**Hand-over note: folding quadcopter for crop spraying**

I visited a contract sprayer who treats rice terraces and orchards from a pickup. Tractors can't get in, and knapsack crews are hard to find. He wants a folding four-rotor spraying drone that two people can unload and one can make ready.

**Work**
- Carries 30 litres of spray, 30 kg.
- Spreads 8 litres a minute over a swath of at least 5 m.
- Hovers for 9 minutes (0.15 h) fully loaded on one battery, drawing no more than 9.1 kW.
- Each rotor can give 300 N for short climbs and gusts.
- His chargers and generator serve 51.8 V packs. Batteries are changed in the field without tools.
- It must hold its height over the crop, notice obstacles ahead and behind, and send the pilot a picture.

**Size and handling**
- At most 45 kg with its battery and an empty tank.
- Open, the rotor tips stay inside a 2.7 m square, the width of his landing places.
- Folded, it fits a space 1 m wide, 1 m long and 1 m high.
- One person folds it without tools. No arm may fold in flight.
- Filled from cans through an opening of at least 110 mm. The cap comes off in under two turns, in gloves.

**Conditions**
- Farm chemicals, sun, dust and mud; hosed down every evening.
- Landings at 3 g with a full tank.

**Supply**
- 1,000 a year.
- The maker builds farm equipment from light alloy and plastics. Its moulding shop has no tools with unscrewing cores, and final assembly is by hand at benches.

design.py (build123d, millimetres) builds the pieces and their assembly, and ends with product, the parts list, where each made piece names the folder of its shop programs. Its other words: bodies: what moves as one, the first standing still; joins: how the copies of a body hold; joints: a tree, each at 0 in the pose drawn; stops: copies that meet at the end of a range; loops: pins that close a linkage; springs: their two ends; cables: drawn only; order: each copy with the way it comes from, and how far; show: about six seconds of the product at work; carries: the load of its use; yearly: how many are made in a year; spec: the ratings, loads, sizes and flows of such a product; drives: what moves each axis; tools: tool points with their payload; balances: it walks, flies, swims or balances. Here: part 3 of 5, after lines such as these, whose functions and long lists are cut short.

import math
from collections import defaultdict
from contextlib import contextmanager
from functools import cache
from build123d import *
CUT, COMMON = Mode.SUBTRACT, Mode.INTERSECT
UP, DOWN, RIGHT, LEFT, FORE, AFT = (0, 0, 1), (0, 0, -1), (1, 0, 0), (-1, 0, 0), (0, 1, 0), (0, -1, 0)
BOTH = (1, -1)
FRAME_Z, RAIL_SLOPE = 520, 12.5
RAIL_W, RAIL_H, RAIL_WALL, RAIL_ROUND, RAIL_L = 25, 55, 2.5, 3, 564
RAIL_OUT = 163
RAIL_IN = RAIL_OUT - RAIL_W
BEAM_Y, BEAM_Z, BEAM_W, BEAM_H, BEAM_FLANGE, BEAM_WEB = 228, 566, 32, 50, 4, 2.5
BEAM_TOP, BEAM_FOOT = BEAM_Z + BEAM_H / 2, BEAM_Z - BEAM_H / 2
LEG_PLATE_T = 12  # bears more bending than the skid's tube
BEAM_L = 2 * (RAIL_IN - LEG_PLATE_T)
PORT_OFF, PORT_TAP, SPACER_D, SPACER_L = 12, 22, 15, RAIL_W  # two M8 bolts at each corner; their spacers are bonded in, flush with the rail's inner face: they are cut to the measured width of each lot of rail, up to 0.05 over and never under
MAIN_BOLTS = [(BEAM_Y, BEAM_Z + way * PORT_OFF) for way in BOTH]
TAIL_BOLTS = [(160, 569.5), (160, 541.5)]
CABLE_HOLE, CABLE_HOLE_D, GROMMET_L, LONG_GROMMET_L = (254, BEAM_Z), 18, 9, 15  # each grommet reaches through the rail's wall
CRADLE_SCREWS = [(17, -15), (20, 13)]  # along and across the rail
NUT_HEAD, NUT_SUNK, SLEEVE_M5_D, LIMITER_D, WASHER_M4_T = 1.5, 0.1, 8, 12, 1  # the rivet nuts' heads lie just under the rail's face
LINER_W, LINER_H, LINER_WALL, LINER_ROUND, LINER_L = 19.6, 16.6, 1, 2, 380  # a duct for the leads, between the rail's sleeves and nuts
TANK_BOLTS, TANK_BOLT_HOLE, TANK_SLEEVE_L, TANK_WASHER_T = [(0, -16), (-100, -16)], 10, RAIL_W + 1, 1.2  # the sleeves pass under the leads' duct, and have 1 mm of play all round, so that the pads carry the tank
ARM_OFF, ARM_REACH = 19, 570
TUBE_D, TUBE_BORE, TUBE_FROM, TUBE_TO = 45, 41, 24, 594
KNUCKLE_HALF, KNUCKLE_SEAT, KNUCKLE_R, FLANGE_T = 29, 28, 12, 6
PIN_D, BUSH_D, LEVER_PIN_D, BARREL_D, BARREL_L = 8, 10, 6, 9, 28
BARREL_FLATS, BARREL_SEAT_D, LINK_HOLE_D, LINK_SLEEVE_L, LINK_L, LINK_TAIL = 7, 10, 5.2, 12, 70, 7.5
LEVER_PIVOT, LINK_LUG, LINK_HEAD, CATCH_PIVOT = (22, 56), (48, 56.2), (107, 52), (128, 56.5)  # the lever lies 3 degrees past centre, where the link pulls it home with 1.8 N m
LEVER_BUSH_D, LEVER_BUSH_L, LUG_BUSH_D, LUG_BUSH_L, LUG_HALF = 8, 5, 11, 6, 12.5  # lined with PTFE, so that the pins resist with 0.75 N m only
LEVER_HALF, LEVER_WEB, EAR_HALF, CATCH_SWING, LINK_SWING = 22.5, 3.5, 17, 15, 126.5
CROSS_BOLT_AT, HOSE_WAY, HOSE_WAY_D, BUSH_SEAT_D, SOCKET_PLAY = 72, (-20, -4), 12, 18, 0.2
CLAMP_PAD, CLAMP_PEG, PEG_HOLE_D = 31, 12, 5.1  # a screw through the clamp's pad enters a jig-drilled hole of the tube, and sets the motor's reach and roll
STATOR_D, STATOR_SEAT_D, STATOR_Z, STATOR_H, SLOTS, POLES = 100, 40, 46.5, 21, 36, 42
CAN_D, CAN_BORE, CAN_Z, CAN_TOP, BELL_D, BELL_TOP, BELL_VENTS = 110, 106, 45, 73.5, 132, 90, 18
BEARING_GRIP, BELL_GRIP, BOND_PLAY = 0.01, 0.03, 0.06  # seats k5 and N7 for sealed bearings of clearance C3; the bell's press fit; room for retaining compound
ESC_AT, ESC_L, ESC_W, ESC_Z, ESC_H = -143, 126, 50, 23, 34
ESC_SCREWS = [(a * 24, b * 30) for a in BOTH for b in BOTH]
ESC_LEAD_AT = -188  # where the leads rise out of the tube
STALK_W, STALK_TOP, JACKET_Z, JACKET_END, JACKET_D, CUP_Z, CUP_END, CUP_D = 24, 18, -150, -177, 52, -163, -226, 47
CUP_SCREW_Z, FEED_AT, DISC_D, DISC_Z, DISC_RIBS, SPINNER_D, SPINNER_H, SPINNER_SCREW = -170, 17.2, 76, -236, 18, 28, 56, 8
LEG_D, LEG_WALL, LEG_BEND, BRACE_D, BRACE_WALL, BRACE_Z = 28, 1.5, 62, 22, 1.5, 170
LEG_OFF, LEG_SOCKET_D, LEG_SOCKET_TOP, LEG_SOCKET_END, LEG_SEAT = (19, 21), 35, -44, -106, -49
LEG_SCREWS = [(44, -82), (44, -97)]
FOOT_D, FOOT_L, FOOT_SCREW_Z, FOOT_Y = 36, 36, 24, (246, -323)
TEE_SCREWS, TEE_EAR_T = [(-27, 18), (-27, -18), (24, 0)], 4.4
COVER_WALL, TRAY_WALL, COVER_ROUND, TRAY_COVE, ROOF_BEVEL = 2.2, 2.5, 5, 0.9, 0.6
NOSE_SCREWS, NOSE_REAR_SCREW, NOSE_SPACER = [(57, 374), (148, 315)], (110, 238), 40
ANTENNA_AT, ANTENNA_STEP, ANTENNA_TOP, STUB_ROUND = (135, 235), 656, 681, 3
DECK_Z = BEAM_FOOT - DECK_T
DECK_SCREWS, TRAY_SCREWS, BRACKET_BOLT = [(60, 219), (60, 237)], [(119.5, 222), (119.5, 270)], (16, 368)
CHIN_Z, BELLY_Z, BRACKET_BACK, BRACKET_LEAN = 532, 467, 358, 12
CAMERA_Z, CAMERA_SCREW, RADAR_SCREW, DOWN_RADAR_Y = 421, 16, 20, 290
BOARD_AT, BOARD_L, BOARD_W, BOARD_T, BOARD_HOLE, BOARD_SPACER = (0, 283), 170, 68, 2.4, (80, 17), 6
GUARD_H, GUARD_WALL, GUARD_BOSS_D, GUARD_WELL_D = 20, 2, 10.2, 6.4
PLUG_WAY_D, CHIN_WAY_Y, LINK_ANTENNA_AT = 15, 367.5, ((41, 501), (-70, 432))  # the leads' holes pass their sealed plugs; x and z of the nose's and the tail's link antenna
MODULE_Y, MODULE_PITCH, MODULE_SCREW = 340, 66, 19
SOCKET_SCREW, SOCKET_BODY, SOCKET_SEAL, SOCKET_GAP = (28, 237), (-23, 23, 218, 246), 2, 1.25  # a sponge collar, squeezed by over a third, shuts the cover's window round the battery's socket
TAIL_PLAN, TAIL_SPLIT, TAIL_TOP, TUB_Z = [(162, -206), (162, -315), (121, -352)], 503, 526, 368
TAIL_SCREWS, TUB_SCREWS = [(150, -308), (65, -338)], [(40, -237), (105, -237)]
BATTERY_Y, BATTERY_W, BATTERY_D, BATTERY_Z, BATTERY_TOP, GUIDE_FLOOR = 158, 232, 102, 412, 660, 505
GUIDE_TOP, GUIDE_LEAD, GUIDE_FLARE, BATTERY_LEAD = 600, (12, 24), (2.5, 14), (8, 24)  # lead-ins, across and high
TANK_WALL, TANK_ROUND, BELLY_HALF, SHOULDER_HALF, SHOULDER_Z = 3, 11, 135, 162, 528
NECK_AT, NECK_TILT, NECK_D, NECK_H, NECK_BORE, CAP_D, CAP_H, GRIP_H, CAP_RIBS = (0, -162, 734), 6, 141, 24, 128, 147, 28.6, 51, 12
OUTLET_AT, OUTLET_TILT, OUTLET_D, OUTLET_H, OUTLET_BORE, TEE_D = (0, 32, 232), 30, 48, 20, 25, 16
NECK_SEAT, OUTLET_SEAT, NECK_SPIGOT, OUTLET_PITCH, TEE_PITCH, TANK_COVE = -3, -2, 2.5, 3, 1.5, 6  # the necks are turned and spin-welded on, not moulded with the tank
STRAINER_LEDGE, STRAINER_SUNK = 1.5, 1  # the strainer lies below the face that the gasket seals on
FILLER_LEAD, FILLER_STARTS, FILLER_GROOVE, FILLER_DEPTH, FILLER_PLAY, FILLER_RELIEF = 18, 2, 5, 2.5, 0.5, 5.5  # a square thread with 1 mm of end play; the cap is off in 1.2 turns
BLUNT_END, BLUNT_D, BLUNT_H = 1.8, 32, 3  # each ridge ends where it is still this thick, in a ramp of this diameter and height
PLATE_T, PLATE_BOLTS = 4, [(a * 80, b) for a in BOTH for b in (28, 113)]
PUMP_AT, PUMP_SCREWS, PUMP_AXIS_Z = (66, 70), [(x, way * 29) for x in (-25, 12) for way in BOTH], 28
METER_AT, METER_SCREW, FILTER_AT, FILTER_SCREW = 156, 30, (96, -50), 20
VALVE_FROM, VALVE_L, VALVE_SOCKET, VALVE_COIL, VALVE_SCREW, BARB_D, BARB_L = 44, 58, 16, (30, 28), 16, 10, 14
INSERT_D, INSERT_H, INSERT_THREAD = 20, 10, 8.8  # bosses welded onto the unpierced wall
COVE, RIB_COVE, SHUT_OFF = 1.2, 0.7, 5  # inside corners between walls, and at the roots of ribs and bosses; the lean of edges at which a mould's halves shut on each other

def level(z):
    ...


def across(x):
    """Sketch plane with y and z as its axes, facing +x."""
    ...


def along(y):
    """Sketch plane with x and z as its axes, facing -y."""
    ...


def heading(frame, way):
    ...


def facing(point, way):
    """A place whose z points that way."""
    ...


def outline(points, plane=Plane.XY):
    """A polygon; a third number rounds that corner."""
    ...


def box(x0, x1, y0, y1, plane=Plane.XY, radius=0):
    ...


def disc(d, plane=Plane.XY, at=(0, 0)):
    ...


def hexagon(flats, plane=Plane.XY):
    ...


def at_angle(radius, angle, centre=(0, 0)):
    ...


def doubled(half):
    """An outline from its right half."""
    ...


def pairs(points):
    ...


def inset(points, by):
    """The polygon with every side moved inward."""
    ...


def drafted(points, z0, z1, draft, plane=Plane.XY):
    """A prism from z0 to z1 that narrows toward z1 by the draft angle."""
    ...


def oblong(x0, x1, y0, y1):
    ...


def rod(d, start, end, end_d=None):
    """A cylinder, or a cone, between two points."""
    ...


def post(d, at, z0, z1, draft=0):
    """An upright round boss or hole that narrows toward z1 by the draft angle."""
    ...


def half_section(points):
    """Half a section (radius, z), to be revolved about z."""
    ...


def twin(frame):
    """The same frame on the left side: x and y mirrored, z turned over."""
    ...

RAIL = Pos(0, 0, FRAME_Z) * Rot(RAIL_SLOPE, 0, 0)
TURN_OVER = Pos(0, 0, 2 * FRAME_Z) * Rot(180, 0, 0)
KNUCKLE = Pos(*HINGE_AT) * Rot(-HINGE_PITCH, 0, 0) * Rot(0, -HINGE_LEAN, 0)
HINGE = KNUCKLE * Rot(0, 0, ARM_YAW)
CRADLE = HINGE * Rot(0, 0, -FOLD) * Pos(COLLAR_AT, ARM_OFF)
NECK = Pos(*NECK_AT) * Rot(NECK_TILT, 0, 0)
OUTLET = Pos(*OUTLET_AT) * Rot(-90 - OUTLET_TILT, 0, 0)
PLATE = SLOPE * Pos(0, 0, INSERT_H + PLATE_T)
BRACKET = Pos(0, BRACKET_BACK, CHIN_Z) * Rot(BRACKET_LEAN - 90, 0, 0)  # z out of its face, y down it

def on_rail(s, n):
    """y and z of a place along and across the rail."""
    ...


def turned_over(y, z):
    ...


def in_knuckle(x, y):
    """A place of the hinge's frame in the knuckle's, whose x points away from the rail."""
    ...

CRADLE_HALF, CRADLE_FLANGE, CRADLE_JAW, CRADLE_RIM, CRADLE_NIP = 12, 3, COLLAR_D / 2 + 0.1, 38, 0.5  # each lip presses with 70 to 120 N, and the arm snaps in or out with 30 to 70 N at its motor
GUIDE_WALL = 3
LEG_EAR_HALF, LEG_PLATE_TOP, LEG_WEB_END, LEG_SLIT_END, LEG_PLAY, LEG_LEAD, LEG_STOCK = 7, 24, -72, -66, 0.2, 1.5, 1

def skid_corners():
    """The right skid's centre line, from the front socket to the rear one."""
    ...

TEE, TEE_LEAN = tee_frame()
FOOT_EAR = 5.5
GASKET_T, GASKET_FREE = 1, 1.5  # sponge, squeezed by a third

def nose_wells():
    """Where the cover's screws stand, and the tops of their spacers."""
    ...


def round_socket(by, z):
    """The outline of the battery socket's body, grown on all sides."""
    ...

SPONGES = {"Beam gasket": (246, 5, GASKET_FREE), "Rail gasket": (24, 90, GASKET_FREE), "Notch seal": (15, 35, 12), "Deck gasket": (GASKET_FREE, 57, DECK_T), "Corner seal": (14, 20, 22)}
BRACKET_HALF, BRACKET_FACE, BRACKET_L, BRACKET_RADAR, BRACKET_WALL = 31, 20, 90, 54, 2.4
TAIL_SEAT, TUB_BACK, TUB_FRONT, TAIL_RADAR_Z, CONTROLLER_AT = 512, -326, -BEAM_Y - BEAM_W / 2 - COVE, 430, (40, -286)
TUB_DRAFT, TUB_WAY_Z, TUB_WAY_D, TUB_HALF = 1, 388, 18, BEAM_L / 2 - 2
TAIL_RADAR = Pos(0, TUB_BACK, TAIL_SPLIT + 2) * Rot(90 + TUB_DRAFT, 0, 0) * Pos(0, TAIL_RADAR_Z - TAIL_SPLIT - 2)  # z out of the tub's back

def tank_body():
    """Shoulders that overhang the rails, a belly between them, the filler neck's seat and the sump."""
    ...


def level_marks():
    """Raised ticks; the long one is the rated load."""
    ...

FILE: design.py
@cache
def make_tank(moulded=False):
    with BuildPart() as tank:
        add(tank_body())
        add(tank_body().solid().offset_3d(None, -TANK_WALL), mode=CUT)
        add(level_marks())
        if not moulded:
            add([frame * post(bore + 2 * NECK_SPIGOT, (0, 0), seat - TANK_WALL - 0.5, seat + 1) for frame, bore, seat in ((NECK, NECK_BORE, NECK_SEAT), (OUTLET, OUTLET_BORE, OUTLET_SEAT))], mode=CUT)
    return tank.part


def neck_section(crest, bore, seat, height, flange, ledge=0):
    """From its end: the thread's blank and its relief, the welding flange, the spigot and the strainer's ledge."""
    spigot = bore / 2 + NECK_SPIGOT - 0.1
    sunk = [(bore / 2, height - STRAINER_SUNK), (bore / 2 + ledge, height - STRAINER_SUNK)] if ledge else []
    return [(bore / 2 + ledge, height), *crest, (crest[-1][0], 0), (flange, 0), (flange, seat), (spigot, seat), (spigot, seat - TANK_WALL), (bore / 2, seat - TANK_WALL), *sunk]


FILLER_ROOT, FILLER_PITCH = NECK_D / 2 - FILLER_DEPTH, FILLER_LEAD / FILLER_STARTS
FILLER_CREST = [(FILLER_ROOT - 0.2, NECK_H), (FILLER_ROOT - 0.2, NECK_H - 2), (NECK_D / 2 - 1, NECK_H - 2), (NECK_D / 2, NECK_H - 3), (NECK_D / 2, FILLER_RELIEF), (FILLER_ROOT - 0.2, FILLER_RELIEF)]  # a plain pilot sets the cap square
OUTLET_CREST = [(OUTLET_D / 2 - 1.5, OUTLET_H), (OUTLET_D / 2, OUTLET_H - 1.5), (OUTLET_D / 2, 5), (OUTLET_D / 2 - 0.7 * OUTLET_PITCH, 5)]
FILLER_NECK, OUTLET_NECK = neck_section(FILLER_CREST, NECK_BORE, NECK_SEAT, NECK_H, 72, STRAINER_LEDGE), neck_section(OUTLET_CREST, OUTLET_BORE, OUTLET_SEAT, OUTLET_H, 29)
NECK_GROOVE_Z, CAP_GROOVE_Z = 0.25, 0.25 + FILLER_GROOVE - 0.1 - FILLER_PITCH  # the lower flank of each one's groove, toward +x; the gasket lifts the cap's ridge against the neck's


def filler_grooves(r0, r1, phase, z0, z1):
    """The right-handed grooves between two radii, in half turns; their lower flanks run from z0 to z1."""
    grooves = []
    for start in range(FILLER_STARTS):
        low = z0
        while low < z1:
            rise = min(FILLER_LEAD / 2, z1 - low)
            piece = Solid.sweep(half_section(oblong(r0, r1, 0, FILLER_GROOVE)), Wire([Edge.make_helix(FILLER_LEAD, rise, r0)]), is_frenet=True)
            grooves.append(Pos(0, 0, low) * Rot(0, 0, 360 * ((low - phase) / FILLER_LEAD + start / FILLER_STARTS)) * piece)
            low += rise
    return grooves


def blunt_starts(radius, phase, foot, top):
    """Where the ridges run out into the faces at foot and top, their thin ends are taken off; the arcs on which the ramps' centres lie."""
    degrees = 360 / FILLER_LEAD
    ends = [(foot - 0.5, foot - phase), (top + 0.5 - BLUNT_H, top - FILLER_GROOVE - BLUNT_END - phase)]
    return [Pos(0, 0, z) * Rot(0, 0, degrees * (rise + k * FILLER_PITCH)) * Edge.make_circle(radius, start_angle=0, end_angle=degrees * BLUNT_END) for z, rise in ends for k in range(FILLER_STARTS)]


def blunt_cut(arc):
    with BuildPart() as cut:
        with BuildSketch(level(arc.arc_center.Z)):
            SlotArc(Pos(-arc.arc_center) * arc, BLUNT_D)
        extrude(amount=BLUNT_H, dir=UP)
    return cut.part


NECK_BLUNT = blunt_starts(FILLER_ROOT - 0.1 + BLUNT_D / 2, NECK_GROOVE_Z, FILLER_RELIEF, FILLER_CREST[1][1])


@cache
def make_filler_neck():
    with BuildPart() as neck:
        revolve(half_section(FILLER_NECK), Axis.Z)
        for groove in filler_grooves(FILLER_ROOT, NECK_D / 2 + 1, NECK_GROOVE_Z, 0.3, NECK_H - 1.5):
            add(groove, mode=CUT)
        add([blunt_cut(arc) for arc in NECK_BLUNT], mode=CUT)
    return neck.part


@cache
def make_outlet_neck():
    with BuildPart() as neck:
        revolve(half_section(OUTLET_NECK), Axis.Z)
    return neck.part


def threaded_bore(d, pitch, start, end, moulded, ledge=0):
    """A thread's wall, from its end; as moulded it is narrower, and has draft."""
    mouth = d / 2 - 0.55 * pitch
    floor = mouth - 0.01 * abs(end - start)
    return [(floor, end), (mouth, start)] if moulded else [(floor, end), (floor, end - ledge)] * bool(ledge) + [(d / 2, end - ledge), (d / 2, start)]


CAP_GRIP = doubled([(20, 41), (42, 0), (20, -41)])
CAP_INNER, VENT_D, VENT_BORE, CAP_GASKET_D, CAP_GASKET_BORE = NECK_H + 1.6, 16, 13, NECK_D - 4, NECK_D - 14
CAP_GASKET_T, OUTLET_GASKET_T = 2.4, 2  # closed-cell sponge, which a hand squeezes by a third, and rubber, squeezed by a fifth; both stay behind the threads
CAP_LIFT, OUTLET_INNER, VENT_BARB_Z = 0.5, OUTLET_H + 1.6, GRIP_H - (CAP_H - CAP_INNER) - 0.1

CAP_CREST, CAP_ROOT, CAP_RELIEF_TOP, CAP_EYE = FILLER_ROOT + FILLER_PLAY, NECK_D / 2 + FILLER_PLAY, CAP_INNER - 0.5, 77.5
CAP_BLUNT = blunt_starts(CAP_ROOT + 0.2 - BLUNT_D / 2, CAP_GROOVE_Z, CAP_LIFT, CAP_RELIEF_TOP - FILLER_RELIEF)


@cache
def make_filler_cap(moulded=False):
    wall, relief = CAP_H - CAP_INNER, CAP_RELIEF_TOP - FILLER_RELIEF
    floor = CAP_CREST - 0.3
    bore = [(floor, CAP_INNER), (CAP_CREST - 0.05, CAP_LIFT)] if moulded else [(floor, CAP_INNER), (floor, CAP_RELIEF_TOP), (CAP_ROOT + 0.1, CAP_RELIEF_TOP), (CAP_ROOT + 0.1, relief), (CAP_CREST, relief), (CAP_CREST, CAP_LIFT + 1), (CAP_CREST + 1, CAP_LIFT)]
    with BuildPart() as cap:
        revolve(half_section([(CAP_D / 2, CAP_LIFT), (CAP_D / 2 - 0.5, CAP_H - 1.5), (CAP_D / 2 - 2, CAP_H), (0, CAP_H), (0, CAP_INNER), *bore]), Axis.Z)
        if not moulded:
            for groove in filler_grooves(CAP_CREST - 1, CAP_ROOT, CAP_GROOVE_Z, -FILLER_GROOVE, relief + 0.2):
                add(groove, mode=CUT)
            add([blunt_cut(arc) for arc in CAP_BLUNT], mode=CUT)
        for k in range(CAP_RIBS):
            add(Rot(0, 0, 360 * k / CAP_RIBS) * drafted([(71.8, -10), (74.2, -8.5), (74.6, 0), (74.2, 8.5), (71.8, 10)], CAP_LIFT, CAP_H - 1.5, 1))
        add(drafted(doubled([(6, 73), (3, 81)]), CAP_LIFT, CAP_LIFT + 3.5, 2))  # eye for a tether
        add(post(3, (0, CAP_EYE), CAP_LIFT, CAP_LIFT + 3.5, -2), mode=CUT)
        add(drafted(CAP_GRIP, CAP_H, GRIP_H, 4))
        add(drafted(inset(CAP_GRIP, wall - 0.2), CAP_INNER, GRIP_H - wall, 4), mode=CUT)
        add(post(VENT_D, (0, 0), GRIP_H - wall, GRIP_H), mode=CUT)
    return cap.part


@cache
def make_cap_vent():
    """The orange breather snaps into the cap. Air for 8 litres a minute comes in by its hole and the one-way valve in its stem; no liquid gets out."""
    stem, bore, under = VENT_D / 2, VENT_BORE / 2, VENT_BARB_Z
    with BuildPart() as vent:
        extrude(outline(doubled([(6, 54, 5), (7, 32), (29, 18, 14), (29, -10, 20), (9, -42, 8)]), level(GRIP_H)), 2.5)
        revolve(half_section([(bore, GRIP_H), (stem, GRIP_H), (stem, under), (stem + 0.4, under), (stem + 0.4, under - 0.2), (stem - 0.4, under - 2), (bore + 0.06, under - 2)]), Axis.Z)
        add([drafted(oblong(-half, half, y - 0.8, y + 0.8), GRIP_H + 2.5, GRIP_H + 3.3, 10) for y, half in ((-28, 10), (-32, 7), (-36, 4))])  # thumb grip
        add(post(3.5, (0, 0), GRIP_H, GRIP_H + 2.5), mode=CUT)
    return vent.part


@cache
def make_cap_gasket():
    with BuildPart() as gasket:
        extrude(disc(CAP_GASKET_D) - disc(CAP_GASKET_BORE), CAP_GASKET_T)
    return gasket.part


@cache
def make_outlet_cap(moulded=False):
    inner, wall = OUTLET_INNER, 3.4
    with BuildPart() as cap:
        revolve(half_section([(OUTLET_D / 2 + wall, CAP_LIFT), (OUTLET_D / 2 + wall - 0.4, inner + 1), (OUTLET_D / 2, inner + wall), (TEE_D / 2 + 3.4, inner + wall), (TEE_D / 2 + 3, inner + 9),
                              *threaded_bore(TEE_D, TEE_PITCH, inner + 9, inner, moulded)[::-1], *threaded_bore(OUTLET_D, OUTLET_PITCH, CAP_LIFT, inner, moulded, CAP_LIFT)]), Axis.Z)
        for k in range(8):
            add(Rot(0, 0, 45 * k) * drafted(oblong(OUTLET_D / 2 + 1, 32, -2, 2), CAP_LIFT, inner, 1.5))
    return cap.part


OUTLET_GASKET_D = OUTLET_D - 2.5


@cache
def make_outlet_gasket():
    with BuildPart() as gasket:
        extrude(disc(OUTLET_GASKET_D) - disc(OUTLET_BORE), OUTLET_GASKET_T)
    return gasket.part


PLATE_PLAN = doubled([(62, 14, 10), (69, -59, 6), (123, -59, 6), (123, -40, 6), (104, -10, 10), (97, 124, 10), (85, 194, 8)])
PLATE_WINDOWS = [(-28, 28, 30, 112), (-62, -28, 126, 182), (28, 62, 126, 182)]


def valve_screws(side):
    return [(-side * (VALVE_FROM + VALVE_COIL[0]), METER_AT + side * METER_PORT[0] + way * VALVE_SCREW) for way in BOTH]


def plate_holes():
    screws = [(way * (PUMP_AT[0] + x), PUMP_AT[1] + y) for way in BOTH for x, y in PUMP_SCREWS] + [(0, METER_AT + way * METER_SCREW) for way in BOTH]
    filters = [(way * FILTER_AT[0] + off * FILTER_SCREW, FILTER_AT[1]) for way in BOTH for off in BOTH]
    valves = [at for side in BOTH for at in valve_screws(side)]
    return [(*at, 5.5, False) for at in PLATE_BOLTS] + [(*at, 4, True) for at in screws + filters + valves]


@cache
def make_pump_plate():
    with BuildPart() as plate:
        with BuildSketch():
            add(outline(PLATE_PLAN))
            add([box(*window, radius=8) for window in PLATE_WINDOWS] + [disc(d, at=(x, y)) for x, y, d, _ in plate_holes()], mode=CUT)
        extrude(amount=PLATE_T)
    return plate.part


# ---------------------------------------------------------------- bought parts
SOCKET_HEADS = {3: (5.5, 2.5), 4: (7, 3), 5: (8.5, 4), 6: (10, 5), 8: (13, 6)}  # head, key
BUTTON_HEADS = {3: (5.7, 1.65, 2), 4: (7.6, 2.2, 2.5), 5: (9.5, 2.75, 3), 6: (10.5, 3.3, 4), 8: (14, 4.4, 5)}  # head, height, key
LOCK_NUTS = {3: (5.5, 2.4, 4), 4: (7, 3.2, 5), 5: (8, 4.7, 6.2), 6: (10, 5.2, 7)}  # flats, hexagon, height


@cache
def make_screw(d, length):
    head, key = SOCKET_HEADS[d]
    with BuildPart() as screw:
        revolve(half_section([(0, -length), (0.38 * d, -length), (d / 2, 0.12 * d - length), (d / 2, 0), (head / 2, 0), (head / 2, 0.9 * d), (0.45 * head, d), (0, d)]), Axis.Z)
        extrude(hexagon(key, level(d)), -0.55 * d, mode=CUT)
    return screw.part


@cache
def make_button_screw(d, length):
    head, height, key = BUTTON_HEADS[d]
    with BuildPart() as screw:
        revolve(half_section([(0, -length), (0.38 * d, -length), (d / 2, 0.12 * d - length), (d / 2, 0), (head / 2, 0), (head / 2, 0.15 * height), (0.45 * head, 0.4 * height), (0.65 * key, height), (0, height)]), Axis.Z)
        extrude(hexagon(key, level(height)), -0.6 * height, mode=CUT)
    return screw.part


@cache
def make_tapping_screw(d, length):
    with BuildPart() as screw:
        revolve(half_section([(0, -length), (0.1 * d, -length), (d / 2, 0.8 * d - length), (d / 2, 0), (0.95 * d, 0), (0.95 * d, 0.48 * d), (0.62 * d, 0.83 * d), (0, 0.83 * d)]), Axis.Z)
        for turn in (0, 90):
            extrude(Rot(0, 0, turn) * box(-0.5 * d, 0.5 * d, -0.1 * d, 0.1 * d, level(0.4 * d)), d, mode=CUT)
    return screw.part


@cache
def make_lock_nut(d):
    flats, hexagon_h, height = LOCK_NUTS[d]
    with BuildPart() as nut:
        extrude(hexagon(flats), hexagon_h)
        add(post(0.94 * flats, (0, 0), hexagon_h, height, 15))
        add(post(d, (0, 0), 0, height), mode=CUT)
    return nut.part


@cache
def make_ring(bore, outside, height):
    """A washer, a length of tube, or a bearing's ring."""
    with BuildPart() as ring:
        extrude(disc(outside) - disc(bore), height)
    return ring.part


@cache
def make_rivet_nut(thread, d, length):
    """The bulge that it sets behind the wall is left off."""
    with BuildPart() as nut:
        revolve(half_section([(thread / 2, -NUT_SUNK), (d / 2 + NUT_HEAD, -NUT_SUNK), (d / 2, -NUT_SUNK - NUT_HEAD), (d / 2, -length), (thread / 2, -length)]), Axis.Z)
    return nut.part


@cache
def make_tether_ring():
    with BuildPart() as ring:
        Torus(6.5, 0.6)
    return ring.part


@cache
def make_spring_pin(d, length):
    """As it sits in its hole; free, it is 0.4 larger."""
    with BuildPart() as pin:
        extrude(disc(d + 0.04) - disc(0.6 * d), length)
    return pin.part


@cache
def make_clip():
    with BuildPart() as clip:
        extrude(disc(9) - disc(4) - box(0, 5, -1.6, 1.6), 0.7)
    return clip.part


@cache
def make_hinge_bush():
    with BuildPart() as bush:
        revolve(half_section([(PIN_D / 2 + 0.01, 1), (7.5, 1), (7.5, 0), (BUSH_D / 2 + 0.02, 0), (BUSH_D / 2 + 0.02, -5.5), (PIN_D / 2 + 0.01, -5.5)]), Axis.Z)
    return bush.part


@cache
def make_hex_spacer(length, stud):
    with BuildPart() as spacer:
        extrude(hexagon(5.5), length)
        extrude(disc(3), -stud)
        add(post(3, (0, 0), length, length - min(length - 1, 8)), mode=CUT)
    return spacer.part


@cache
def make_tank_insert():
    with BuildPart() as insert:
        revolve(half_section([(0, 0), (INSERT_D / 2, 0), (INSERT_D / 2, 3), (INSERT_D / 2 - 2, INSERT_H), (2.5, INSERT_H), (2.5, INSERT_H - INSERT_THREAD), (0, INSERT_H - INSERT_THREAD)]), Axis.Z)
    return insert.part


@cache
def make_breather_valve():
    """A duckbill that points into the tank."""
    with BuildPart() as valve:
        add(post(VENT_BORE + 0.2, (0, 0), 0, -4))
        loft([box(-4.5, 4.5, -4, 4, level(-4)), box(-4.5, 4.5, -1, 1, level(-12))])
        add([post(6, (0, 0), 0, -4), drafted(oblong(-3.5, 3.5, -0.3, 0.3), -12, -4, -8)], mode=CUT)
    return valve.part


def tube_frame(side, end):
    return upright(at_corner(HINGE, side, end) * Pos(0, ARM_OFF))


def peg_frame(side, end):
    """Under the head of the screw that locates a motor. The hinges lean, so an arm's motor stands rolled to one hand or the other on its tube; each hand has its own hole."""
    drive = drive_frame(side, end)
    roll = heading(tube_frame(side, end).inverse() * drive, AFT).Z
    return drive * facing((math.copysign(CLAMP_PEG, roll), -CLAMP_PAD, 0), AFT)


@cache
def make_arm_tube():
    with BuildPart() as tube:
        extrude(disc(TUBE_D, across(TUBE_FROM)) - disc(TUBE_BORE, across(TUBE_FROM)), TUBE_TO - TUBE_FROM, dir=RIGHT)
        chamfer([edge for edge in tube.edges().filter_by(GeomType.CIRCLE) if edge.radius > TUBE_BORE / 2 + 1], 0.5)
        add([tube_frame(side, 1).inverse() * peg_frame(side, 1) * post(PEG_HOLE_D, (0, 0), 0, -CLAMP_PAD) for side in BOTH], mode=CUT)
        add(rod(5.2, (CROSS_BOLT_AT, -TUBE_D, 0), (CROSS_BOLT_AT, TUBE_D, 0)), mode=CUT)
        extrude(box(ARM_REACH + ESC_LEAD_AT - 17, ARM_REACH + ESC_LEAD_AT + 9, -14, 14, radius=8), TUBE_D, mode=CUT)
    return tube.part


@cache
def make_stator():
    """Laminations with a spoked hub, and a coil on each tooth."""
    with BuildPart() as stator:
        with BuildSketch(level(STATOR_Z)):
            Circle(36)
            Circle((STATOR_SEAT_D + BOND_PLAY) / 2, mode=CUT)
            with PolarLocations(27.5, 8):
                Circle(4.5, mode=CUT)
            with PolarLocations(42, SLOTS):
                Rectangle(STATOR_D - 85, 3.4)
            with PolarLocations(STATOR_D / 2 - 0.8, SLOTS):
                Rectangle(1.4, 6.6)
        extrude(amount=STATOR_H)
        with BuildSketch(level(STATOR_Z - 3)):
            with PolarLocations(42.5, SLOTS):
                Rectangle(11, 6)
        extrude(amount=STATOR_H + 6)
    return stator.part


@cache
def make_magnet_ring():
    with BuildPart() as ring:
        extrude(disc(CAN_D, level(CAN_Z)) - disc(CAN_BORE + BOND_PLAY, level(CAN_Z)), CAN_TOP - CAN_Z, dir=UP)
        with BuildSketch(level(STATOR_Z)):
            with PolarLocations(STATOR_D / 2 + 2, POLES):
                Rectangle(2.8, 6)
        extrude(amount=STATOR_H)
    return ring.part


@cache
def make_speed_controller():
    """Potted, with fins toward the motor and a lamp across its other end."""
    end, side, top = ESC_L / 2, ESC_W / 2, ESC_Z + ESC_H
    with BuildPart() as controller:
        extrude(outline([(-end, ESC_Z - 3), (end, ESC_Z - 3), (end, top - 9, 3), (end - 5, top - 6), (-2, top - 6), (-6, top), (-end + 20, top), (-end + 16, top - 6), (-end, top - 8, 3)], along(0)), side, both=True)
        extrude(box(-end, end, -side, side, level(0), 5), top, mode=COMMON)
        for k in range(7):
            extrude(box(0, end - 6, -22 + 7 * k, -20 + 7 * k, level(top - 6)), 5)
        extrude(box(-end + 8, -end + 19, -side + 2, side - 2, level(top - 9), 2), 7)
        for x, y in ESC_SCREWS:
            extrude(box(x - 6, x + 6, *sorted((y * 0.7, y * 1.17)), level(ESC_Z - 6), 3), 4)
            add(post(3.8, (x, y), ESC_Z - 6, ESC_Z - 2), mode=CUT)
        extrude(disc(TUBE_D, across(0)), ESC_L, both=True, mode=CUT)
    return controller.part


SPINNER_Z = CUP_END + 2.5


@cache
def make_atomizer_motor():
    with BuildPart() as motor:
        add(post(SPINNER_D, (0, 0), SPINNER_Z, SPINNER_Z + SPINNER_H))
        add([post(5.1, (0, 0), SPINNER_Z, SPINNER_Z + 25)] + [post(3, (0, way * SPINNER_SCREW), SPINNER_Z, SPINNER_Z + 6) for way in BOTH], mode=CUT)
    return motor.part


@cache
def make_atomizer_rotor():
    with BuildPart() as rotor:
        add([post(5, (0, 0), DISC_Z - 1, SPINNER_Z + 24.95), post(8.4, (0, 0), DISC_Z + 7, DISC_Z + 8.5), post(4, (0, 0), DISC_Z - 1, DISC_Z - 8)])
        extrude(box(2.01, 3, -3, 3, level(DISC_Z - 2)), 9, mode=CUT)
    return rotor.part


PUMP_HEAD, PUMP_PORT, IMPELLER_D = 42, 36, 26


@cache
def make_pump():
    """A ribbed motor and a bolted head on four feet; x points to the head. Its flexible impeller displaces air as well as liquid, so it primes itself."""
    z = PUMP_AXIS_Z
    with BuildPart() as pump:
        add([rod(44, (-42, 0, z), (24, 0, z)), rod(54, (24, 0, z), (54, 0, z)), rod(34, (54, 0, z), (60, 0, z), 28)])
        add([rod(48, (x, 0, z), (x + 2, 0, z)) for x in range(-38, -2, 6)])
        add([rod(7, (24, *at_angle(24, a, (0, z))), (56, *at_angle(24, a, (0, z)))) for a in range(45, 360, 90)])
        add([rod(16, (PUMP_HEAD, 8 - PUMP_PORT, z), (PUMP_HEAD, PUMP_PORT - 8, z)), rod(BARB_D, (PUMP_HEAD, -PUMP_PORT, z), (PUMP_HEAD, PUMP_PORT, z))])
        extrude(box(-31, 22, -11, 11), 10)
        for x, y in PUMP_SCREWS:
            extrude(box(x - 5.5, x + 5.5, *sorted((0, y * 1.2)), radius=3), 3)
            add(post(4.5, (x, y), 0, 3), mode=CUT)
        add([rod(IMPELLER_D + 0.2, (PUMP_HEAD - 6, 0, z), (PUMP_HEAD + 6, 0, z)), rod(8.1, (-20, 0, z), (PUMP_HEAD, 0, z)), rod(7, (PUMP_HEAD, -PUMP_PORT, z), (PUMP_HEAD, PUMP_PORT, z))], mode=CUT)
    return pump.part


@cache
def make_pump_impeller():
    with BuildPart() as impeller:
        add([rod(8, (-19.95, 0, 0), (PUMP_HEAD, 0, 0)), rod(14, (PUMP_HEAD - 5.95, 0, 0), (PUMP_HEAD + 5.95, 0, 0))])
        for k in range(3):
            extrude(Rot(60 * k + 30, 0, 0) * box(-IMPELLER_D / 2 + 0.1, IMPELLER_D / 2 - 0.1, -1, 1, across(PUMP_HEAD)), 5.9, both=True)
    return impeller.part


METER_PORT = (14, 26 + BARB_L, 14)


@cache
def make_flow_meter():
    with BuildPart() as meter:
        extrude(box(-24, 24, -22, 22, radius=5), 28)
        extrude(box(-36, 36, -6, 6, radius=5), 3)
        for way in BOTH:
            x, y, z = way * METER_PORT[0], *METER_PORT[1:]
            add([rod(16, (x, BARB_L - y, z), (x, y - BARB_L, z)), rod(BARB_D, (x, -y, z), (x, y, z))])
            add([rod(6, (x, -y, z), (x, y, z)), post(4.5, (way * METER_SCREW, 0), 0, 3)], mode=CUT)
    return meter.part


@cache
def make_drip_valve():
    """Its coil holds it open while the pump runs, so that air and liquid pass freely; it shuts without current, so that the tank neither drains nor siphons. z runs with the flow, from a barb to a push-in collet; two screws hold its foot."""
    (at, top), seat = VALVE_COIL, -METER_PORT[2]
    with BuildPart() as valve:
        add([post(BARB_D, (0, 0), 0, BARB_L), post(17, (0, 0), BARB_L, VALVE_L - 12), post(14, (0, 0), BARB_L, VALVE_L), rod(14, (seat, 0, at), (12, 0, at)), rod(22, (9, 0, at), (top, 0, at))])
        extrude(box(-VALVE_SCREW - 5, VALVE_SCREW + 5, at - 8, at + 8, across(seat), 4), 3)
        add([post(6, (0, 0), 0, VALVE_L), post(8, (0, 0), VALVE_L, VALVE_L - VALVE_SOCKET)] + [rod(4.5, (seat, way * VALVE_SCREW, at), (seat + 3, way * VALVE_SCREW, at)) for way in BOTH], mode=CUT)
    return valve.part


FILTER_Z, FILTER_PORT, FILTER_D, BOWL_Z, BOWL_H = 22, 34, 30, 31, 22


@cache
def make_line_filter():
    """The head stays in the line. Its valve shuts the inlet as the bowl is unscrewed, so that the mesh is cleaned with the tank full."""
    with BuildPart() as head:
        extrude(box(-6, 6, -FILTER_SCREW - 5, FILTER_SCREW + 5, radius=4), 3)
        extrude(box(-5, 5, -4, 4), 12)
        add([post(FILTER_D, (0, 0), 11, BOWL_Z), post(FILTER_D - 5, (0, 0), BOWL_Z, BOWL_Z + 7), rod(15, (BARB_L - FILTER_PORT, 0, FILTER_Z), (FILTER_PORT - BARB_L, 0, FILTER_Z)), rod(BARB_D, (-FILTER_PORT, 0, FILTER_Z), (FILTER_PORT, 0, FILTER_Z))])
        add([rod(7, (-FILTER_PORT, 0, FILTER_Z), (FILTER_PORT, 0, FILTER_Z)), post(FILTER_D - 10, (0, 0), 14, BOWL_Z + 7)] + [post(4.5, (0, way * FILTER_SCREW), 0, 3) for way in BOTH], mode=CUT)
    return head.part


@cache
def make_filter_bowl():
    """Screws off by hand with the mesh in it; its thread, seal and mesh are left off."""
    with BuildPart() as bowl:
        add(post(FILTER_D, (0, 0), BOWL_Z, BOWL_Z + BOWL_H))
        fillet(bowl.faces().sort_by(Axis.Z)[-1].edges(), 4)
        add([post(3, at_angle(FILTER_D / 2 - 0.3, angle), BOWL_Z, BOWL_Z + BOWL_H - 5) for angle in range(15, 360, 30)])
        add(post(FILTER_D - 5, (0, 0), BOWL_Z, BOWL_Z + BOWL_H - 2.5), mode=CUT)
    return bowl.part


OUTLET_TEE_Z, OUTLET_TEE_L = 66, 32


@cache
def make_outlet_tee():
    z, seat = OUTLET_TEE_Z, OUTLET_H + 10.6
    with BuildPart() as tee:
        add([post(TEE_D, (0, 0), OUTLET_H + 2, z), rod(20, (-OUTLET_TEE_L, 0, z), (OUTLET_TEE_L, 0, z))])
        extrude(hexagon(21, level(seat)), 8)
        add([post(10, (0, 0), OUTLET_H, z), rod(12, (-OUTLET_TEE_L, 0, z), (OUTLET_TEE_L, 0, z))], mode=CUT)
    return tee.part


@cache
def make_filler_strainer():
    rim, z = NECK_BORE / 2 - 0.5, NECK_H - STRAINER_SUNK
    with BuildPart() as basket:
        revolve(half_section([(rim + 1.7, z), (rim + 1.7, z + 0.8), (rim - 1, z + 0.8), (45, -49), (0, -49), (0, -50), (46, -50), (rim, z)]), Axis.Z)
        for k in range(8):
            extrude(Rot(0, 0, 45 * k) * box(12, 40, -1, 1, level(-51)), 3, mode=CUT)
    return basket.part


def module(length, width, height, screw, fins=0):
    """A potted box that stands on z = 0, with two tapped M3 holes in its base."""
    with BuildPart() as unit:
        extrude(box(-length / 2, length / 2, -width / 2, width / 2, radius=4), height)
        chamfer(unit.faces().sort_by(Axis.Z)[-1].edges(), 1.5)
        for k in range(fins):
            x = (k - (fins - 1) / 2) * 5
            extrude(box(x - 1, x + 1, -width, width, level(height - 2)), 2, mode=CUT)
        add([post(3, (way * screw, 0), 0, 7) for way in BOTH], mode=CUT)
    return unit.part


@cache
def make_flight_controller():
    return module(58, 40, 22, MODULE_SCREW, 7)


@cache
def make_plug_in_module():
    return module(58, 40, 18, MODULE_SCREW, 5)


@cache
def make_front_radar():
    return module(58, 68, 13, RADAR_SCREW)


@cache
def make_radar():
    return module(68, 60, 32, RADAR_SCREW)


@cache
def make_spray_controller():
    return module(120, 56, 30, CONTROLLER_AT[0], 15)


@cache
def make_camera():
    """A lens between two lamps."""
    with BuildPart() as camera:
        with BuildSketch():
            SlotOverall(98, 34)
        extrude(amount=31)
        fillet(camera.faces().sort_by(Axis.Z)[-1].edges(), 2)
        add(post(17, (0, 0), 31, 38))
        add([post(12, (0, 0), 36.5, 38)] + [post(20, (way * 32, 0), 31, 28, 35) for way in BOTH] + [post(3, (way * CAMERA_SCREW, 0), 0, 7) for way in BOTH], mode=CUT)
    return camera.part


ANTENNA_H = 42


@cache
def make_antenna():
    with BuildPart() as antenna:
        add([post(23, (0, 0), 0, 8 - ANTENNA_H), post(9, (0, 0), 0, -ANTENNA_H)])
    return antenna.part


@cache
def make_link_antenna():
    with BuildPart() as antenna:
        extrude(box(-8, 8, -25, 25, radius=2), 1)
    return antenna.part


PLUG_Y, PLUG_Z, PLUG_GAP, PLUG_PINS, DATA_PINS = 231, 627, 1, (-15, -5, 5, 15), [(x, 220.5) for x in (-10, 0, 10)]  # the guides' floors alone set the battery's height; three pins carry its CAN line
LATCH_PIVOT, LATCH_HALF, LATCH_SWING, LIP_Z, LIP_DEEP = (246, 645), 15, 8.5, 622, 2.8  # the hook reaches 2.5 under the lip, and lies 0.8 below it, where guides and socket stray by 0.6

@cache
def make_battery_socket():
    with BuildPart() as socket:
        extrude(box(-34, 34, 218, 243, level(BEAM_TOP), 3), 4)
        extrude(round_socket(0, BEAM_TOP), PLUG_Z - BEAM_TOP)
        front = SOCKET_BODY[3]
        extrude(box(front - LIP_DEEP, front, LIP_Z - 8.5, LIP_Z, across(0)), LATCH_HALF + 1, both=True, mode=CUT)  # notch for the battery's latch, and the ramp above it
        extrude(outline([(front, LIP_Z + 2), (front, PLUG_Z), (front - 2, PLUG_Z)], across(0)), LATCH_HALF + 1, both=True, mode=CUT)
        add([post(1.6, at, PLUG_Z, PLUG_Z + 9) for at in DATA_PINS])
        for x in PLUG_PINS:
            extrude(box(x - 1, x + 1, PLUG_Y - 8, PLUG_Y + 8, level(PLUG_Z)), 16)
        add([post(4.5, at, BEAM_TOP, BEAM_TOP + 4) for at in pairs([SOCKET_SCREW])], mode=CUT)
    return socket.part


@cache
def make_battery():
    """A ribbed case with a tapered foot, under a cap with a sunk handle; its nose holds the plug, the latch and the gauge."""
    half, front, back, cap = BATTERY_W / 2, BATTERY_Y + BATTERY_D / 2, BATTERY_Y - BATTERY_D / 2, 626
    with BuildPart() as battery:
        taper, foot = BATTERY_LEAD[0], BATTERY_Z + BATTERY_LEAD[1]
        loft([box(taper - half, half - taper, back + taper, front - taper, level(BATTERY_Z), 10 - taper / 2), box(-half, half, back, front, level(foot), 10)], ruled=True)
        extrude(box(-half, half, back, front, level(foot), 10), cap - foot)
        rib = [(TAIL_BOLTS[0][0] + y, *rest) for y, *rest in doubled([(14.6, cap), (14.6, GUIDE_FLOOR, COVE)])]
        for way in BOTH:
            extrude(outline(rib, across(way * (half - 1))), 9, dir=(way, 0, 0))
            extrude(box(*sorted((way * (half + 5), way * (half + 9))), TAIL_BOLTS[0][0] - 6, TAIL_BOLTS[0][0] + 6, level(GUIDE_FLOOR)), cap - GUIDE_FLOOR, mode=CUT)
            for y in (back + 14, back + 26, front - 24):
                extrude(box(*sorted((way * (half - 1.5), way * (half + 1))), y, y + 5, level(foot + 5)), cap - foot - 15, mode=CUT)
        add(drafted(doubled([(half + 3, back - 1), (half + 3, front - 14), (half - 6, front)]), cap, BATTERY_TOP, 6))
        add(drafted(doubled([(76, front - 25), (72, front + 2), (38, 251)]), PLUG_Z + PLUG_GAP, BATTERY_TOP - 2, 10))
        add(drafted(oblong(-98, 98, back + 16, front - 30), BATTERY_TOP + 1, BATTERY_TOP - 24, 14), mode=CUT)
        extrude(box(-100, 100, BATTERY_Y + 2, BATTERY_Y + 18, level(BATTERY_TOP - 9), 3), 11)
        extrude(box(-40, 40, front - 22, front + 4, level(BATTERY_TOP - 3), 6), 4)
        add([post(15, (-27, front - 9), BATTERY_TOP + 1, BATTERY_TOP), *(post(3, (x, front - 9), BATTERY_TOP + 1, BATTERY_TOP + 0.5) for x in range(-6, 31, 12))], mode=CUT)  # gauge
        add(post(11, (-27, front - 9), BATTERY_TOP, BATTERY_TOP + 2))  # button
        add([post(7, at, BATTERY_TOP - 5, BATTERY_TOP) for at in pairs([(half - 8, back + 10), (half - 10, front - 14)])], mode=CUT)
        extrude(box(-LATCH_HALF - 0.3, LATCH_HALF + 0.3, 241.5, 255, level(PLUG_Z)), 40, mode=CUT)
        extrude(box(-22.5, 22.5, 223.5, 255, level(BATTERY_TOP - 6.5)), 10, mode=CUT)
        extrude(disc(3.05, across(0), LATCH_PIVOT), LATCH_HALF + 5, both=True, mode=CUT)
        add([post(1.6, at, PLUG_Z, PLUG_Z + 11) for at in DATA_PINS], mode=CUT)
        for x in PLUG_PINS:
            extrude(box(x - 1, x + 1, PLUG_Y - 8.3, PLUG_Y + 8.3, level(PLUG_Z)), 17, mode=CUT)
    return battery.part


@cache
def make_battery_latch():
    """A sprung rocker in the battery's nose: a thumb on its button swings the hook out from under the socket's lip."""
    barb, stem, hook, top = SOCKET_BODY[3] - LIP_DEEP + 0.3, SOCKET_BODY[3], LIP_Z - 0.8, BATTERY_TOP
    with BuildPart() as latch:
        extrude(outline([(barb, hook), (barb, hook - 1), (stem + 0.2, hook - 6.5), (stem + 2.7, hook - 6.5), (stem + 2.7, 640), (stem, top - 3), (244, top - 3), (244, 640), (stem, 632), (stem, hook)], across(0)), LATCH_HALF, both=True)
        extrude(box(-22, 22, 226, stem, level(top - 3), 3), 3)
        extrude(disc(3, across(0), LATCH_PIVOT), LATCH_HALF + 4.9, both=True)
    return latch.part


@cache
def make_link_rod():
    with BuildPart() as link:
        extrude(disc(5), -LINK_L)
    return link.part


@cache
def make_thin_nut():
    with BuildPart() as nut:
        extrude(hexagon(8) - disc(5), 2.5)
    return nut.part


@cache
def make_insert():
    with BuildPart() as insert:
        extrude(disc(5) - disc(4), 4, dir=DOWN)
    return insert.part


# ---------------------------------------------------------------- how it goes together
places, bodies, benches = defaultdict(list), defaultdict(list, frame=[]), [[]]
joins, joints, stops, loops, springs, drives, cables = [], [], [], [], [], [], []
HOME = Location()
# Every screw, rod and plain nut that has no lock nut is fitted with threadlocker


def numbers(vector):
    return [round(v, 4) for v in vector]


def place(piece, frame, body):
    places[piece].append(frame)
    bodies[body].append(name := f"{piece}-{len(places[piece])}")
    return name


def step(copies, frame, come, travel):
    benches[-1].append({"put": copies, "from": numbers(heading(frame, come).normalized()), "travel": travel})
    return copies


def put(piece, frame, body="frame", come=UP, travel=40):
    """One copy in one step; it comes from that side of its own frame."""
    return step([place(piece, frame, body)], frame, come, travel)[0]


def put_all(piece, frames, body="frame", travel=30):
    """Copies that come in side by side, along their z."""
    return step([place(piece, frame, body) for frame in frames], frames[0], UP, travel)


@contextmanager
def aside(name, frame, come, travel):
    """What is put inside is built on the bench, and then fitted as one."""
    benches.append([])
    yield
    steps = benches.pop()
    benches[-1].append({"group": name, "steps": steps})
    step(["@" + name], frame, come, travel)


def hinge(name, on, moves, frame, axis=UP, **more):
    joints.append({"name": name, "type": "hinge", "on": on, "moves": moves, "at": numbers(frame.position), "axis": numbers(heading(frame, axis)), **more})


def sided(frame, side):
    return frame if side > 0 else twin(frame)


def upright(frame):
    return frame if heading(frame, UP).Z > 0 else frame * Rot(180, 0, 0)


OVER = Rot(180, 0, 0)
SIDES, ENDS = {1: "right", -1: "left"}, {1: "front", -1: "rear"}
CORNERS = [(side, end) for end in BOTH for side in BOTH]


def at_corner(frame, side, end):
    return sided(frame, side) if end > 0 else TURN_OVER * sided(frame, side)


def flank(side, end, x, y, z):
    """A place at a corner with z pointing outward, given for the right front."""
    return facing((side * x, *((y, z) if end > 0 else turned_over(y, z))), (side, 0, 0))


def drive_frame(side, end):
    plane = Plane(at_corner(HINGE, side, end) * Pos(ARM_REACH, ARM_OFF))
    return Plane(plane.origin, x_dir=plane.x_dir, z_dir=Vector(UP) - plane.x_dir * plane.x_dir.Z).location


def leg_frame(side, end):
    return Pos(side * RAIL_IN, end * BEAM_Y, FRAME_Z + end * (BEAM_Z - FRAME_Z)) * Rot(0, 0, 90 - 90 * side)


def put_sponge(name, frame, on, come=UP):
    joins.append([put(name, frame, come=come, travel=30), on, "glue"])


def build_frame():
    sockets = {}
    for side in BOTH:
        if side > 0:
            put("Side rail", RAIL * Pos(RAIL_OUT - RAIL_W / 2, 0))
        for end in BOTH:
            sockets[side, end] = put(f"{SIDES[side * end].title()} leg socket", leg_frame(side, end), come=(-side, 0, 0))
        if side > 0:
            for frame in (HOME, TURN_OVER):
                put("Cross beam", frame * Pos(0, BEAM_Y, BEAM_Z), come=LEFT)
        else:
            put("Side rail", RAIL * Pos(RAIL_W / 2 - RAIL_OUT, 0), come=LEFT)
    for k, side in enumerate(BOTH):
        joins.append([put("Rail liner", RAIL * Pos(side * (RAIL_IN + RAIL_WALL + LINER_W / 2), 0), come=FORE, travel=480), f"Side rail-{k + 1}", "glue"])
        joins.append([put("Rail bung", RAIL * Pos(side * (RAIL_OUT - RAIL_W / 2), RAIL_L / 2), come=FORE, travel=15), f"Side rail-{k + 1}", "press"])
    for side, end in CORNERS:
        hand, knuckle = SIDES[side].title(), at_corner(KNUCKLE, side, end)
        rail = f"Side rail-{1 if side > 0 else 2}"
        joins.extend([spacer, rail, "glue"] for spacer in put_all("Rail spacer", [flank(side, end, RAIL_OUT - SPACER_L, *at) for at in MAIN_BOLTS]))
        if end > 0:
            joins.extend([sleeve, rail, "glue"] for sleeve in put_all("Spacer sleeve", [flank(side, end, RAIL_OUT - SPACER_L, *at) for at in TAIL_BOLTS]))
        else:
            joins.extend([nut, rail, "crimp"] for nut in put_all("Rivet nut M5", [flank(side, end, RAIL_OUT, *at) for at in TAIL_BOLTS]))
        with aside(f"{ENDS[end]} {SIDES[side]} corner", HOME, (side, 0, 0), 30):
            corner = put(f"{hand} corner", knuckle)
            joins.extend([put("Hinge bush", knuckle * turn * Pos(0, 0, KNUCKLE_SEAT), travel=10), corner, "press"] for turn in (HOME, OVER))
            joins.extend([put("Lever bush", knuckle * Pos(*in_knuckle(*LEVER_PIVOT)) * turn * Pos(0, 0, EAR_HALF - 0.1 - LEVER_BUSH_L), travel=10), corner, "press"] for turn in (HOME, OVER))
        put_all("Screw M8x60", [flank(side, end, RAIL_OUT + FLANGE_T, *at) for at in MAIN_BOLTS], travel=110)
        joins.append([put("Grommet", flank(side, end, RAIL_OUT + FLANGE_T - GROMMET_L, *CABLE_HOLE), travel=60), corner, "press"])
        joins.append([put("Long grommet", flank(side, end, RAIL_IN - LEG_PLATE_T, *CABLE_HOLE), come=DOWN), sockets[side, end], "press"])
        if end < 0:
            put_all("Button screw M5x20", [flank(side, end, RAIL_OUT + FLANGE_T, *at) for at in TAIL_BOLTS])
            joins.append([put("Hose grommet", knuckle * facing((HOSE_WAY[0], -8, side * HOSE_WAY[1]), AFT), travel=12), corner, "press"])
        joins.extend([nut, rail, "crimp"] for nut in put_all("Rivet nut", [flank(side, end, RAIL_OUT, *on_rail(*at)) for at in CRADLE_SCREWS]))
        put(f"{hand} cradle", at_corner(CRADLE, side, end), come=FORE)
        for piece, x in (("Large washer M4", RAIL_OUT + CRADLE_FLANGE), ("Button screw M4x14", RAIL_OUT + CRADLE_FLANGE + WASHER_M4_T)):
            put_all(piece, [flank(side, end, x, *on_rail(*at)) for at in CRADLE_SCREWS])
    for side in BOTH:
        with aside(f"{SIDES[side]} battery guide", HOME, (-side, 0, 0), 40):  # the corner's bolts clamp metal only: flange, sleeve, limiter and washer
            guide = put("Battery guide", Plane((side * RAIL_IN, TAIL_BOLTS[0][0], 0), x_dir=(0, -side, 0), z_dir=(-side, 0, 0)).location)
            joins.extend([limiter, guide, "press"] for limiter in put_all("Compression limiter", [flank(side, 1, RAIL_IN - GUIDE_WALL, *at) for at in TAIL_BOLTS]))
        put_all("Button screw M5x45", [flank(side, 1, RAIL_OUT + FLANGE_T, *at) for at in TAIL_BOLTS], travel=50)
        for piece, x in (("Large washer M5", RAIL_IN - GUIDE_WALL), ("Lock nut M5", RAIL_IN - GUIDE_WALL - TANK_WASHER_T)):
            put_all(piece, [flank(side, 1, x, *at) * OVER for at in TAIL_BOLTS])
    return sockets


def build_landing_gear(sockets):
    for side in BOTH:
        with aside(f"{SIDES[side]} skid", HOME, DOWN, 70):
            skid = put(f"{SIDES[side].title()} skid", HOME)
            for y in FOOT_Y:
                frame = Pos(side * skid_corners()[3].X, y, FOOT_D / 2)
                benches[-1].append({"put": [foot := place("Foot", frame, "frame")], "along": skid})
                put("Button screw M4x16", frame * facing((side * FOOT_EAR, 0, FOOT_SCREW_Z), (side, 0, 0)))
                put("Lock nut M4", frame * facing((-side * FOOT_EAR, 0, FOOT_SCREW_Z), (-side, 0, 0)))
                joins.append([foot, skid, "clamp"])
        for end in BOTH:
            put_all("Screw M4x14", [leg_frame(side, end) * facing((LEG_OFF[0] + LEG_EAR_HALF, side * end * y, z), RIGHT) for y, z in LEG_SCREWS])
            joins.append([sockets[side, end], skid, "clamp"])
    frames = {side: sided(TEE, side) for side in BOTH}
    lower = {side: put("Lower tee" if side > 0 else "Upper tee", frames[side], come=(0, 0, -side)) for side in BOTH}
    put("Brace", Pos(0, TEE.position.Y, BRACE_Z) * Rot(TEE.orientation.X, 0, 0), come=heading(Rot(-TEE.orientation.X, 0, 0) * TEE, UP))
    for side in BOTH:
        upper = put("Upper tee" if side > 0 else "Lower tee", frames[side], come=(0, 0, side))
        put_all("Button screw M4x16", [frames[side] * facing((*at, -side * TEE_EAR_T), (0, 0, -side)) for at in TEE_SCREWS])
        put_all("Lock nut M4", [frames[side] * facing((*at, side * TEE_EAR_T), (0, 0, side)) for at in TEE_SCREWS])
        joins.extend([half, f"{SIDES[side].title()} skid-1", "clamp"] for half in (upper, lower[side]))


# The link's two dipoles stand upright on plastic walls, one ahead of battery and tank and one behind them, so that one of them always sees the pilot
LINK_ANTENNAS = [Pos(0, BRACKET_BACK - 0.5, 578) * Rot(89, 0, 0) * Pos(LINK_ANTENNA_AT[0][0], LINK_ANTENNA_AT[0][1] - 578, TRAY_WALL), TAIL_RADAR * Pos(LINK_ANTENNA_AT[1][0], LINK_ANTENNA_AT[1][1] - TAIL_RADAR_Z, -TRAY_WALL) * OVER]


def build_nose(sockets):
    for k, side in enumerate(BOTH):
        rail = f"Side rail-{k + 1}"
        put_sponge("Rail gasket", RAIL * Pos(side * (RAIL_IN + SPONGES["Rail gasket"][0] / 2), RAIL_L / 2 - SPONGES["Rail gasket"][1], RAIL_H / 2), rail)
        put_sponge("Notch seal", RAIL * Pos(side * (RAIL_IN - SPONGES["Notch seal"][0] / 2), 194, 20), rail)
        put_sponge("Deck gasket", Pos(side * (BEAM_L - GASKET_FREE) / 2, BEAM_Y - BEAM_W / 2, DECK_Z), sockets[side, 1], DOWN)
        put_sponge("Corner seal", Pos(side * (RAIL_IN - SPONGES["Corner seal"][0] / 2), 266.5, DECK_Z), rail, FORE)
    put_sponge("Beam gasket", Pos(0, BEAM_Y - BEAM_W / 2, BEAM_TOP), "Cross beam-1")
    with aside("deck", HOME, DOWN, 60):
        put("Electronics deck", Pos(0, 0, DECK_Z))
        for k, unit in zip((-1, 0, 1), ("Positioning unit", "Flight controller", "Receiver")):
            put(unit, Pos(k * MODULE_PITCH, MODULE_Y, BEAM_FOOT))
            put_all("Button screw M3x8", [Pos(k * MODULE_PITCH + way * MODULE_SCREW, MODULE_Y, DECK_Z) * OVER for way in BOTH])
        holes = [(BOARD_AT[0] + a * BOARD_HOLE[0], BOARD_AT[1] + b * BOARD_HOLE[1]) for a in BOTH for b in BOTH]
        put_all("Board spacer", [Pos(*at, BEAM_FOOT) for at in holes])
        put("Distribution board", Pos(*BOARD_AT, BEAM_FOOT + BOARD_SPACER))
        put_all("Terminal guard", [Pos(*BOARD_AT, BEAM_FOOT + BOARD_SPACER + BOARD_T) * Rot(0, 0, turn) for turn in (0, 180)])
        put_all("Button screw M3x8", [Pos(*at, BEAM_FOOT + BOARD_SPACER + BOARD_T + GUARD_WALL) for at in holes])
    put_all("Button screw M4x8", [Pos(*at, DECK_Z) * OVER for at in pairs(DECK_SCREWS)])
    put_all("Cover spacer", [Pos(*at, z - NOSE_SPACER) for at, z in nose_wells()])
    with aside("nose tray", HOME, DOWN, 120):
        tray = put("Nose tray", HOME)
        put("Terrain radar", Pos(0, DOWN_RADAR_Y, BELLY_Z) * OVER)
        put_all("Button screw M3x8", [Pos(way * RADAR_SCREW, DOWN_RADAR_Y, BELLY_Z + TRAY_WALL) for way in BOTH])
        joins.append([put("Link antenna", LINK_ANTENNAS[0], travel=20), tray, "glue"])
    for at_beam, screw in zip(TRAY_SCREWS, ("Button screw M4x10", "Button screw M3x6")):
        put_all(screw, [Pos(*at, DECK_Z - 3) * OVER for at in pairs([at_beam])], travel=15)
    with aside("camera bracket", HOME, (0, 0.3, -1), 30):
        bracket = put("Camera bracket", BRACKET)
        joins.extend([insert, bracket, "press"] for insert in put_all("Insert M4", [Pos(*at, CHIN_Z) for at in pairs([BRACKET_BOLT])]))  # knurled, and melted in
        put("Forward radar", BRACKET * Pos(0, BRACKET_RADAR, BRACKET_FACE + 1.5))
        put_all("Button screw M3x10", [BRACKET * Pos(way * RADAR_SCREW, BRACKET_RADAR, BRACKET_FACE - BRACKET_WALL) * OVER for way in BOTH])
        put("Camera", Pos(0, BRACKET_BACK + 3.5, CAMERA_Z) * Rot(-90, 0, 0))
        put_all("Button screw M3x10", [facing((way * CAMERA_SCREW, BRACKET_BACK, CAMERA_Z), AFT) for way in BOTH])
    put_all("Button screw M4x14", [Pos(*at, BEAM_FOOT) for at in pairs([BRACKET_BOLT])])
    socket = put("Battery socket", HOME)
    put_all("Button screw M4x8", [Pos(*at, BEAM_TOP + 4) for at in pairs([SOCKET_SCREW])])
    benches[-1].append({"put": [collar := place("Socket gasket", HOME, "frame")], "in_place": "wound"})
    joins.append([collar, socket, "glue"])
    joins.append([put("Nose gasket", HOME), tray, "glue"])
    with aside("nose cover", HOME, UP, 100):
        cover = put("Nose cover", HOME)
        joins.extend([put("Antenna", Pos(*at, ANTENNA_TOP - COVER_WALL), come=DOWN, travel=110), cover, "glue"] for at in pairs([ANTENNA_AT]))
    put_all("Screw M3x8", [Pos(*at, z + COVER_WALL) for at, z in nose_wells()])


def build_tail():
    wall = TRAY_WALL
    with aside("tail tub", HOME, AFT, 60):
        tub = put("Tail tub", HOME)
        joins.append([put("Link antenna", LINK_ANTENNAS[1], travel=20), tub, "glue"])
        joins.append([put("Grommet", facing((0, TUB_FRONT - 7.5, TUB_WAY_Z), FORE), travel=15), tub, "press"])
        put("Rear radar", TAIL_RADAR)
        put_all("Button screw M3x8", [TAIL_RADAR * Pos(way * RADAR_SCREW, 0, -wall) * OVER for way in BOTH], travel=15)
        put("Spray controller", Pos(0, CONTROLLER_AT[1], TUB_Z + wall), travel=140)
        put_all("Button screw M3x8", [Pos(*at, TUB_Z) * OVER for at in pairs([CONTROLLER_AT])])
    put_all("Button screw M4x10", [Pos(*at, TAIL_SPLIT) for at in pairs(TUB_SCREWS)])
    put_sponge("Tail gasket", HOME, tub)
    put("Tail cover", HOME)
    put_all("Tapping screw 2.9x13", [Pos(*at, TAIL_SEAT + COVER_WALL) for at in pairs(TAIL_SCREWS)])


def valve_frame(side):
    """In line with the outlet of that side's channel."""
    return PLATE * Pos(-side * VALVE_FROM, METER_AT + side * METER_PORT[0], METER_PORT[2]) * Plane((0, 0, 0), x_dir=UP, z_dir=(-side, 0, 0)).location
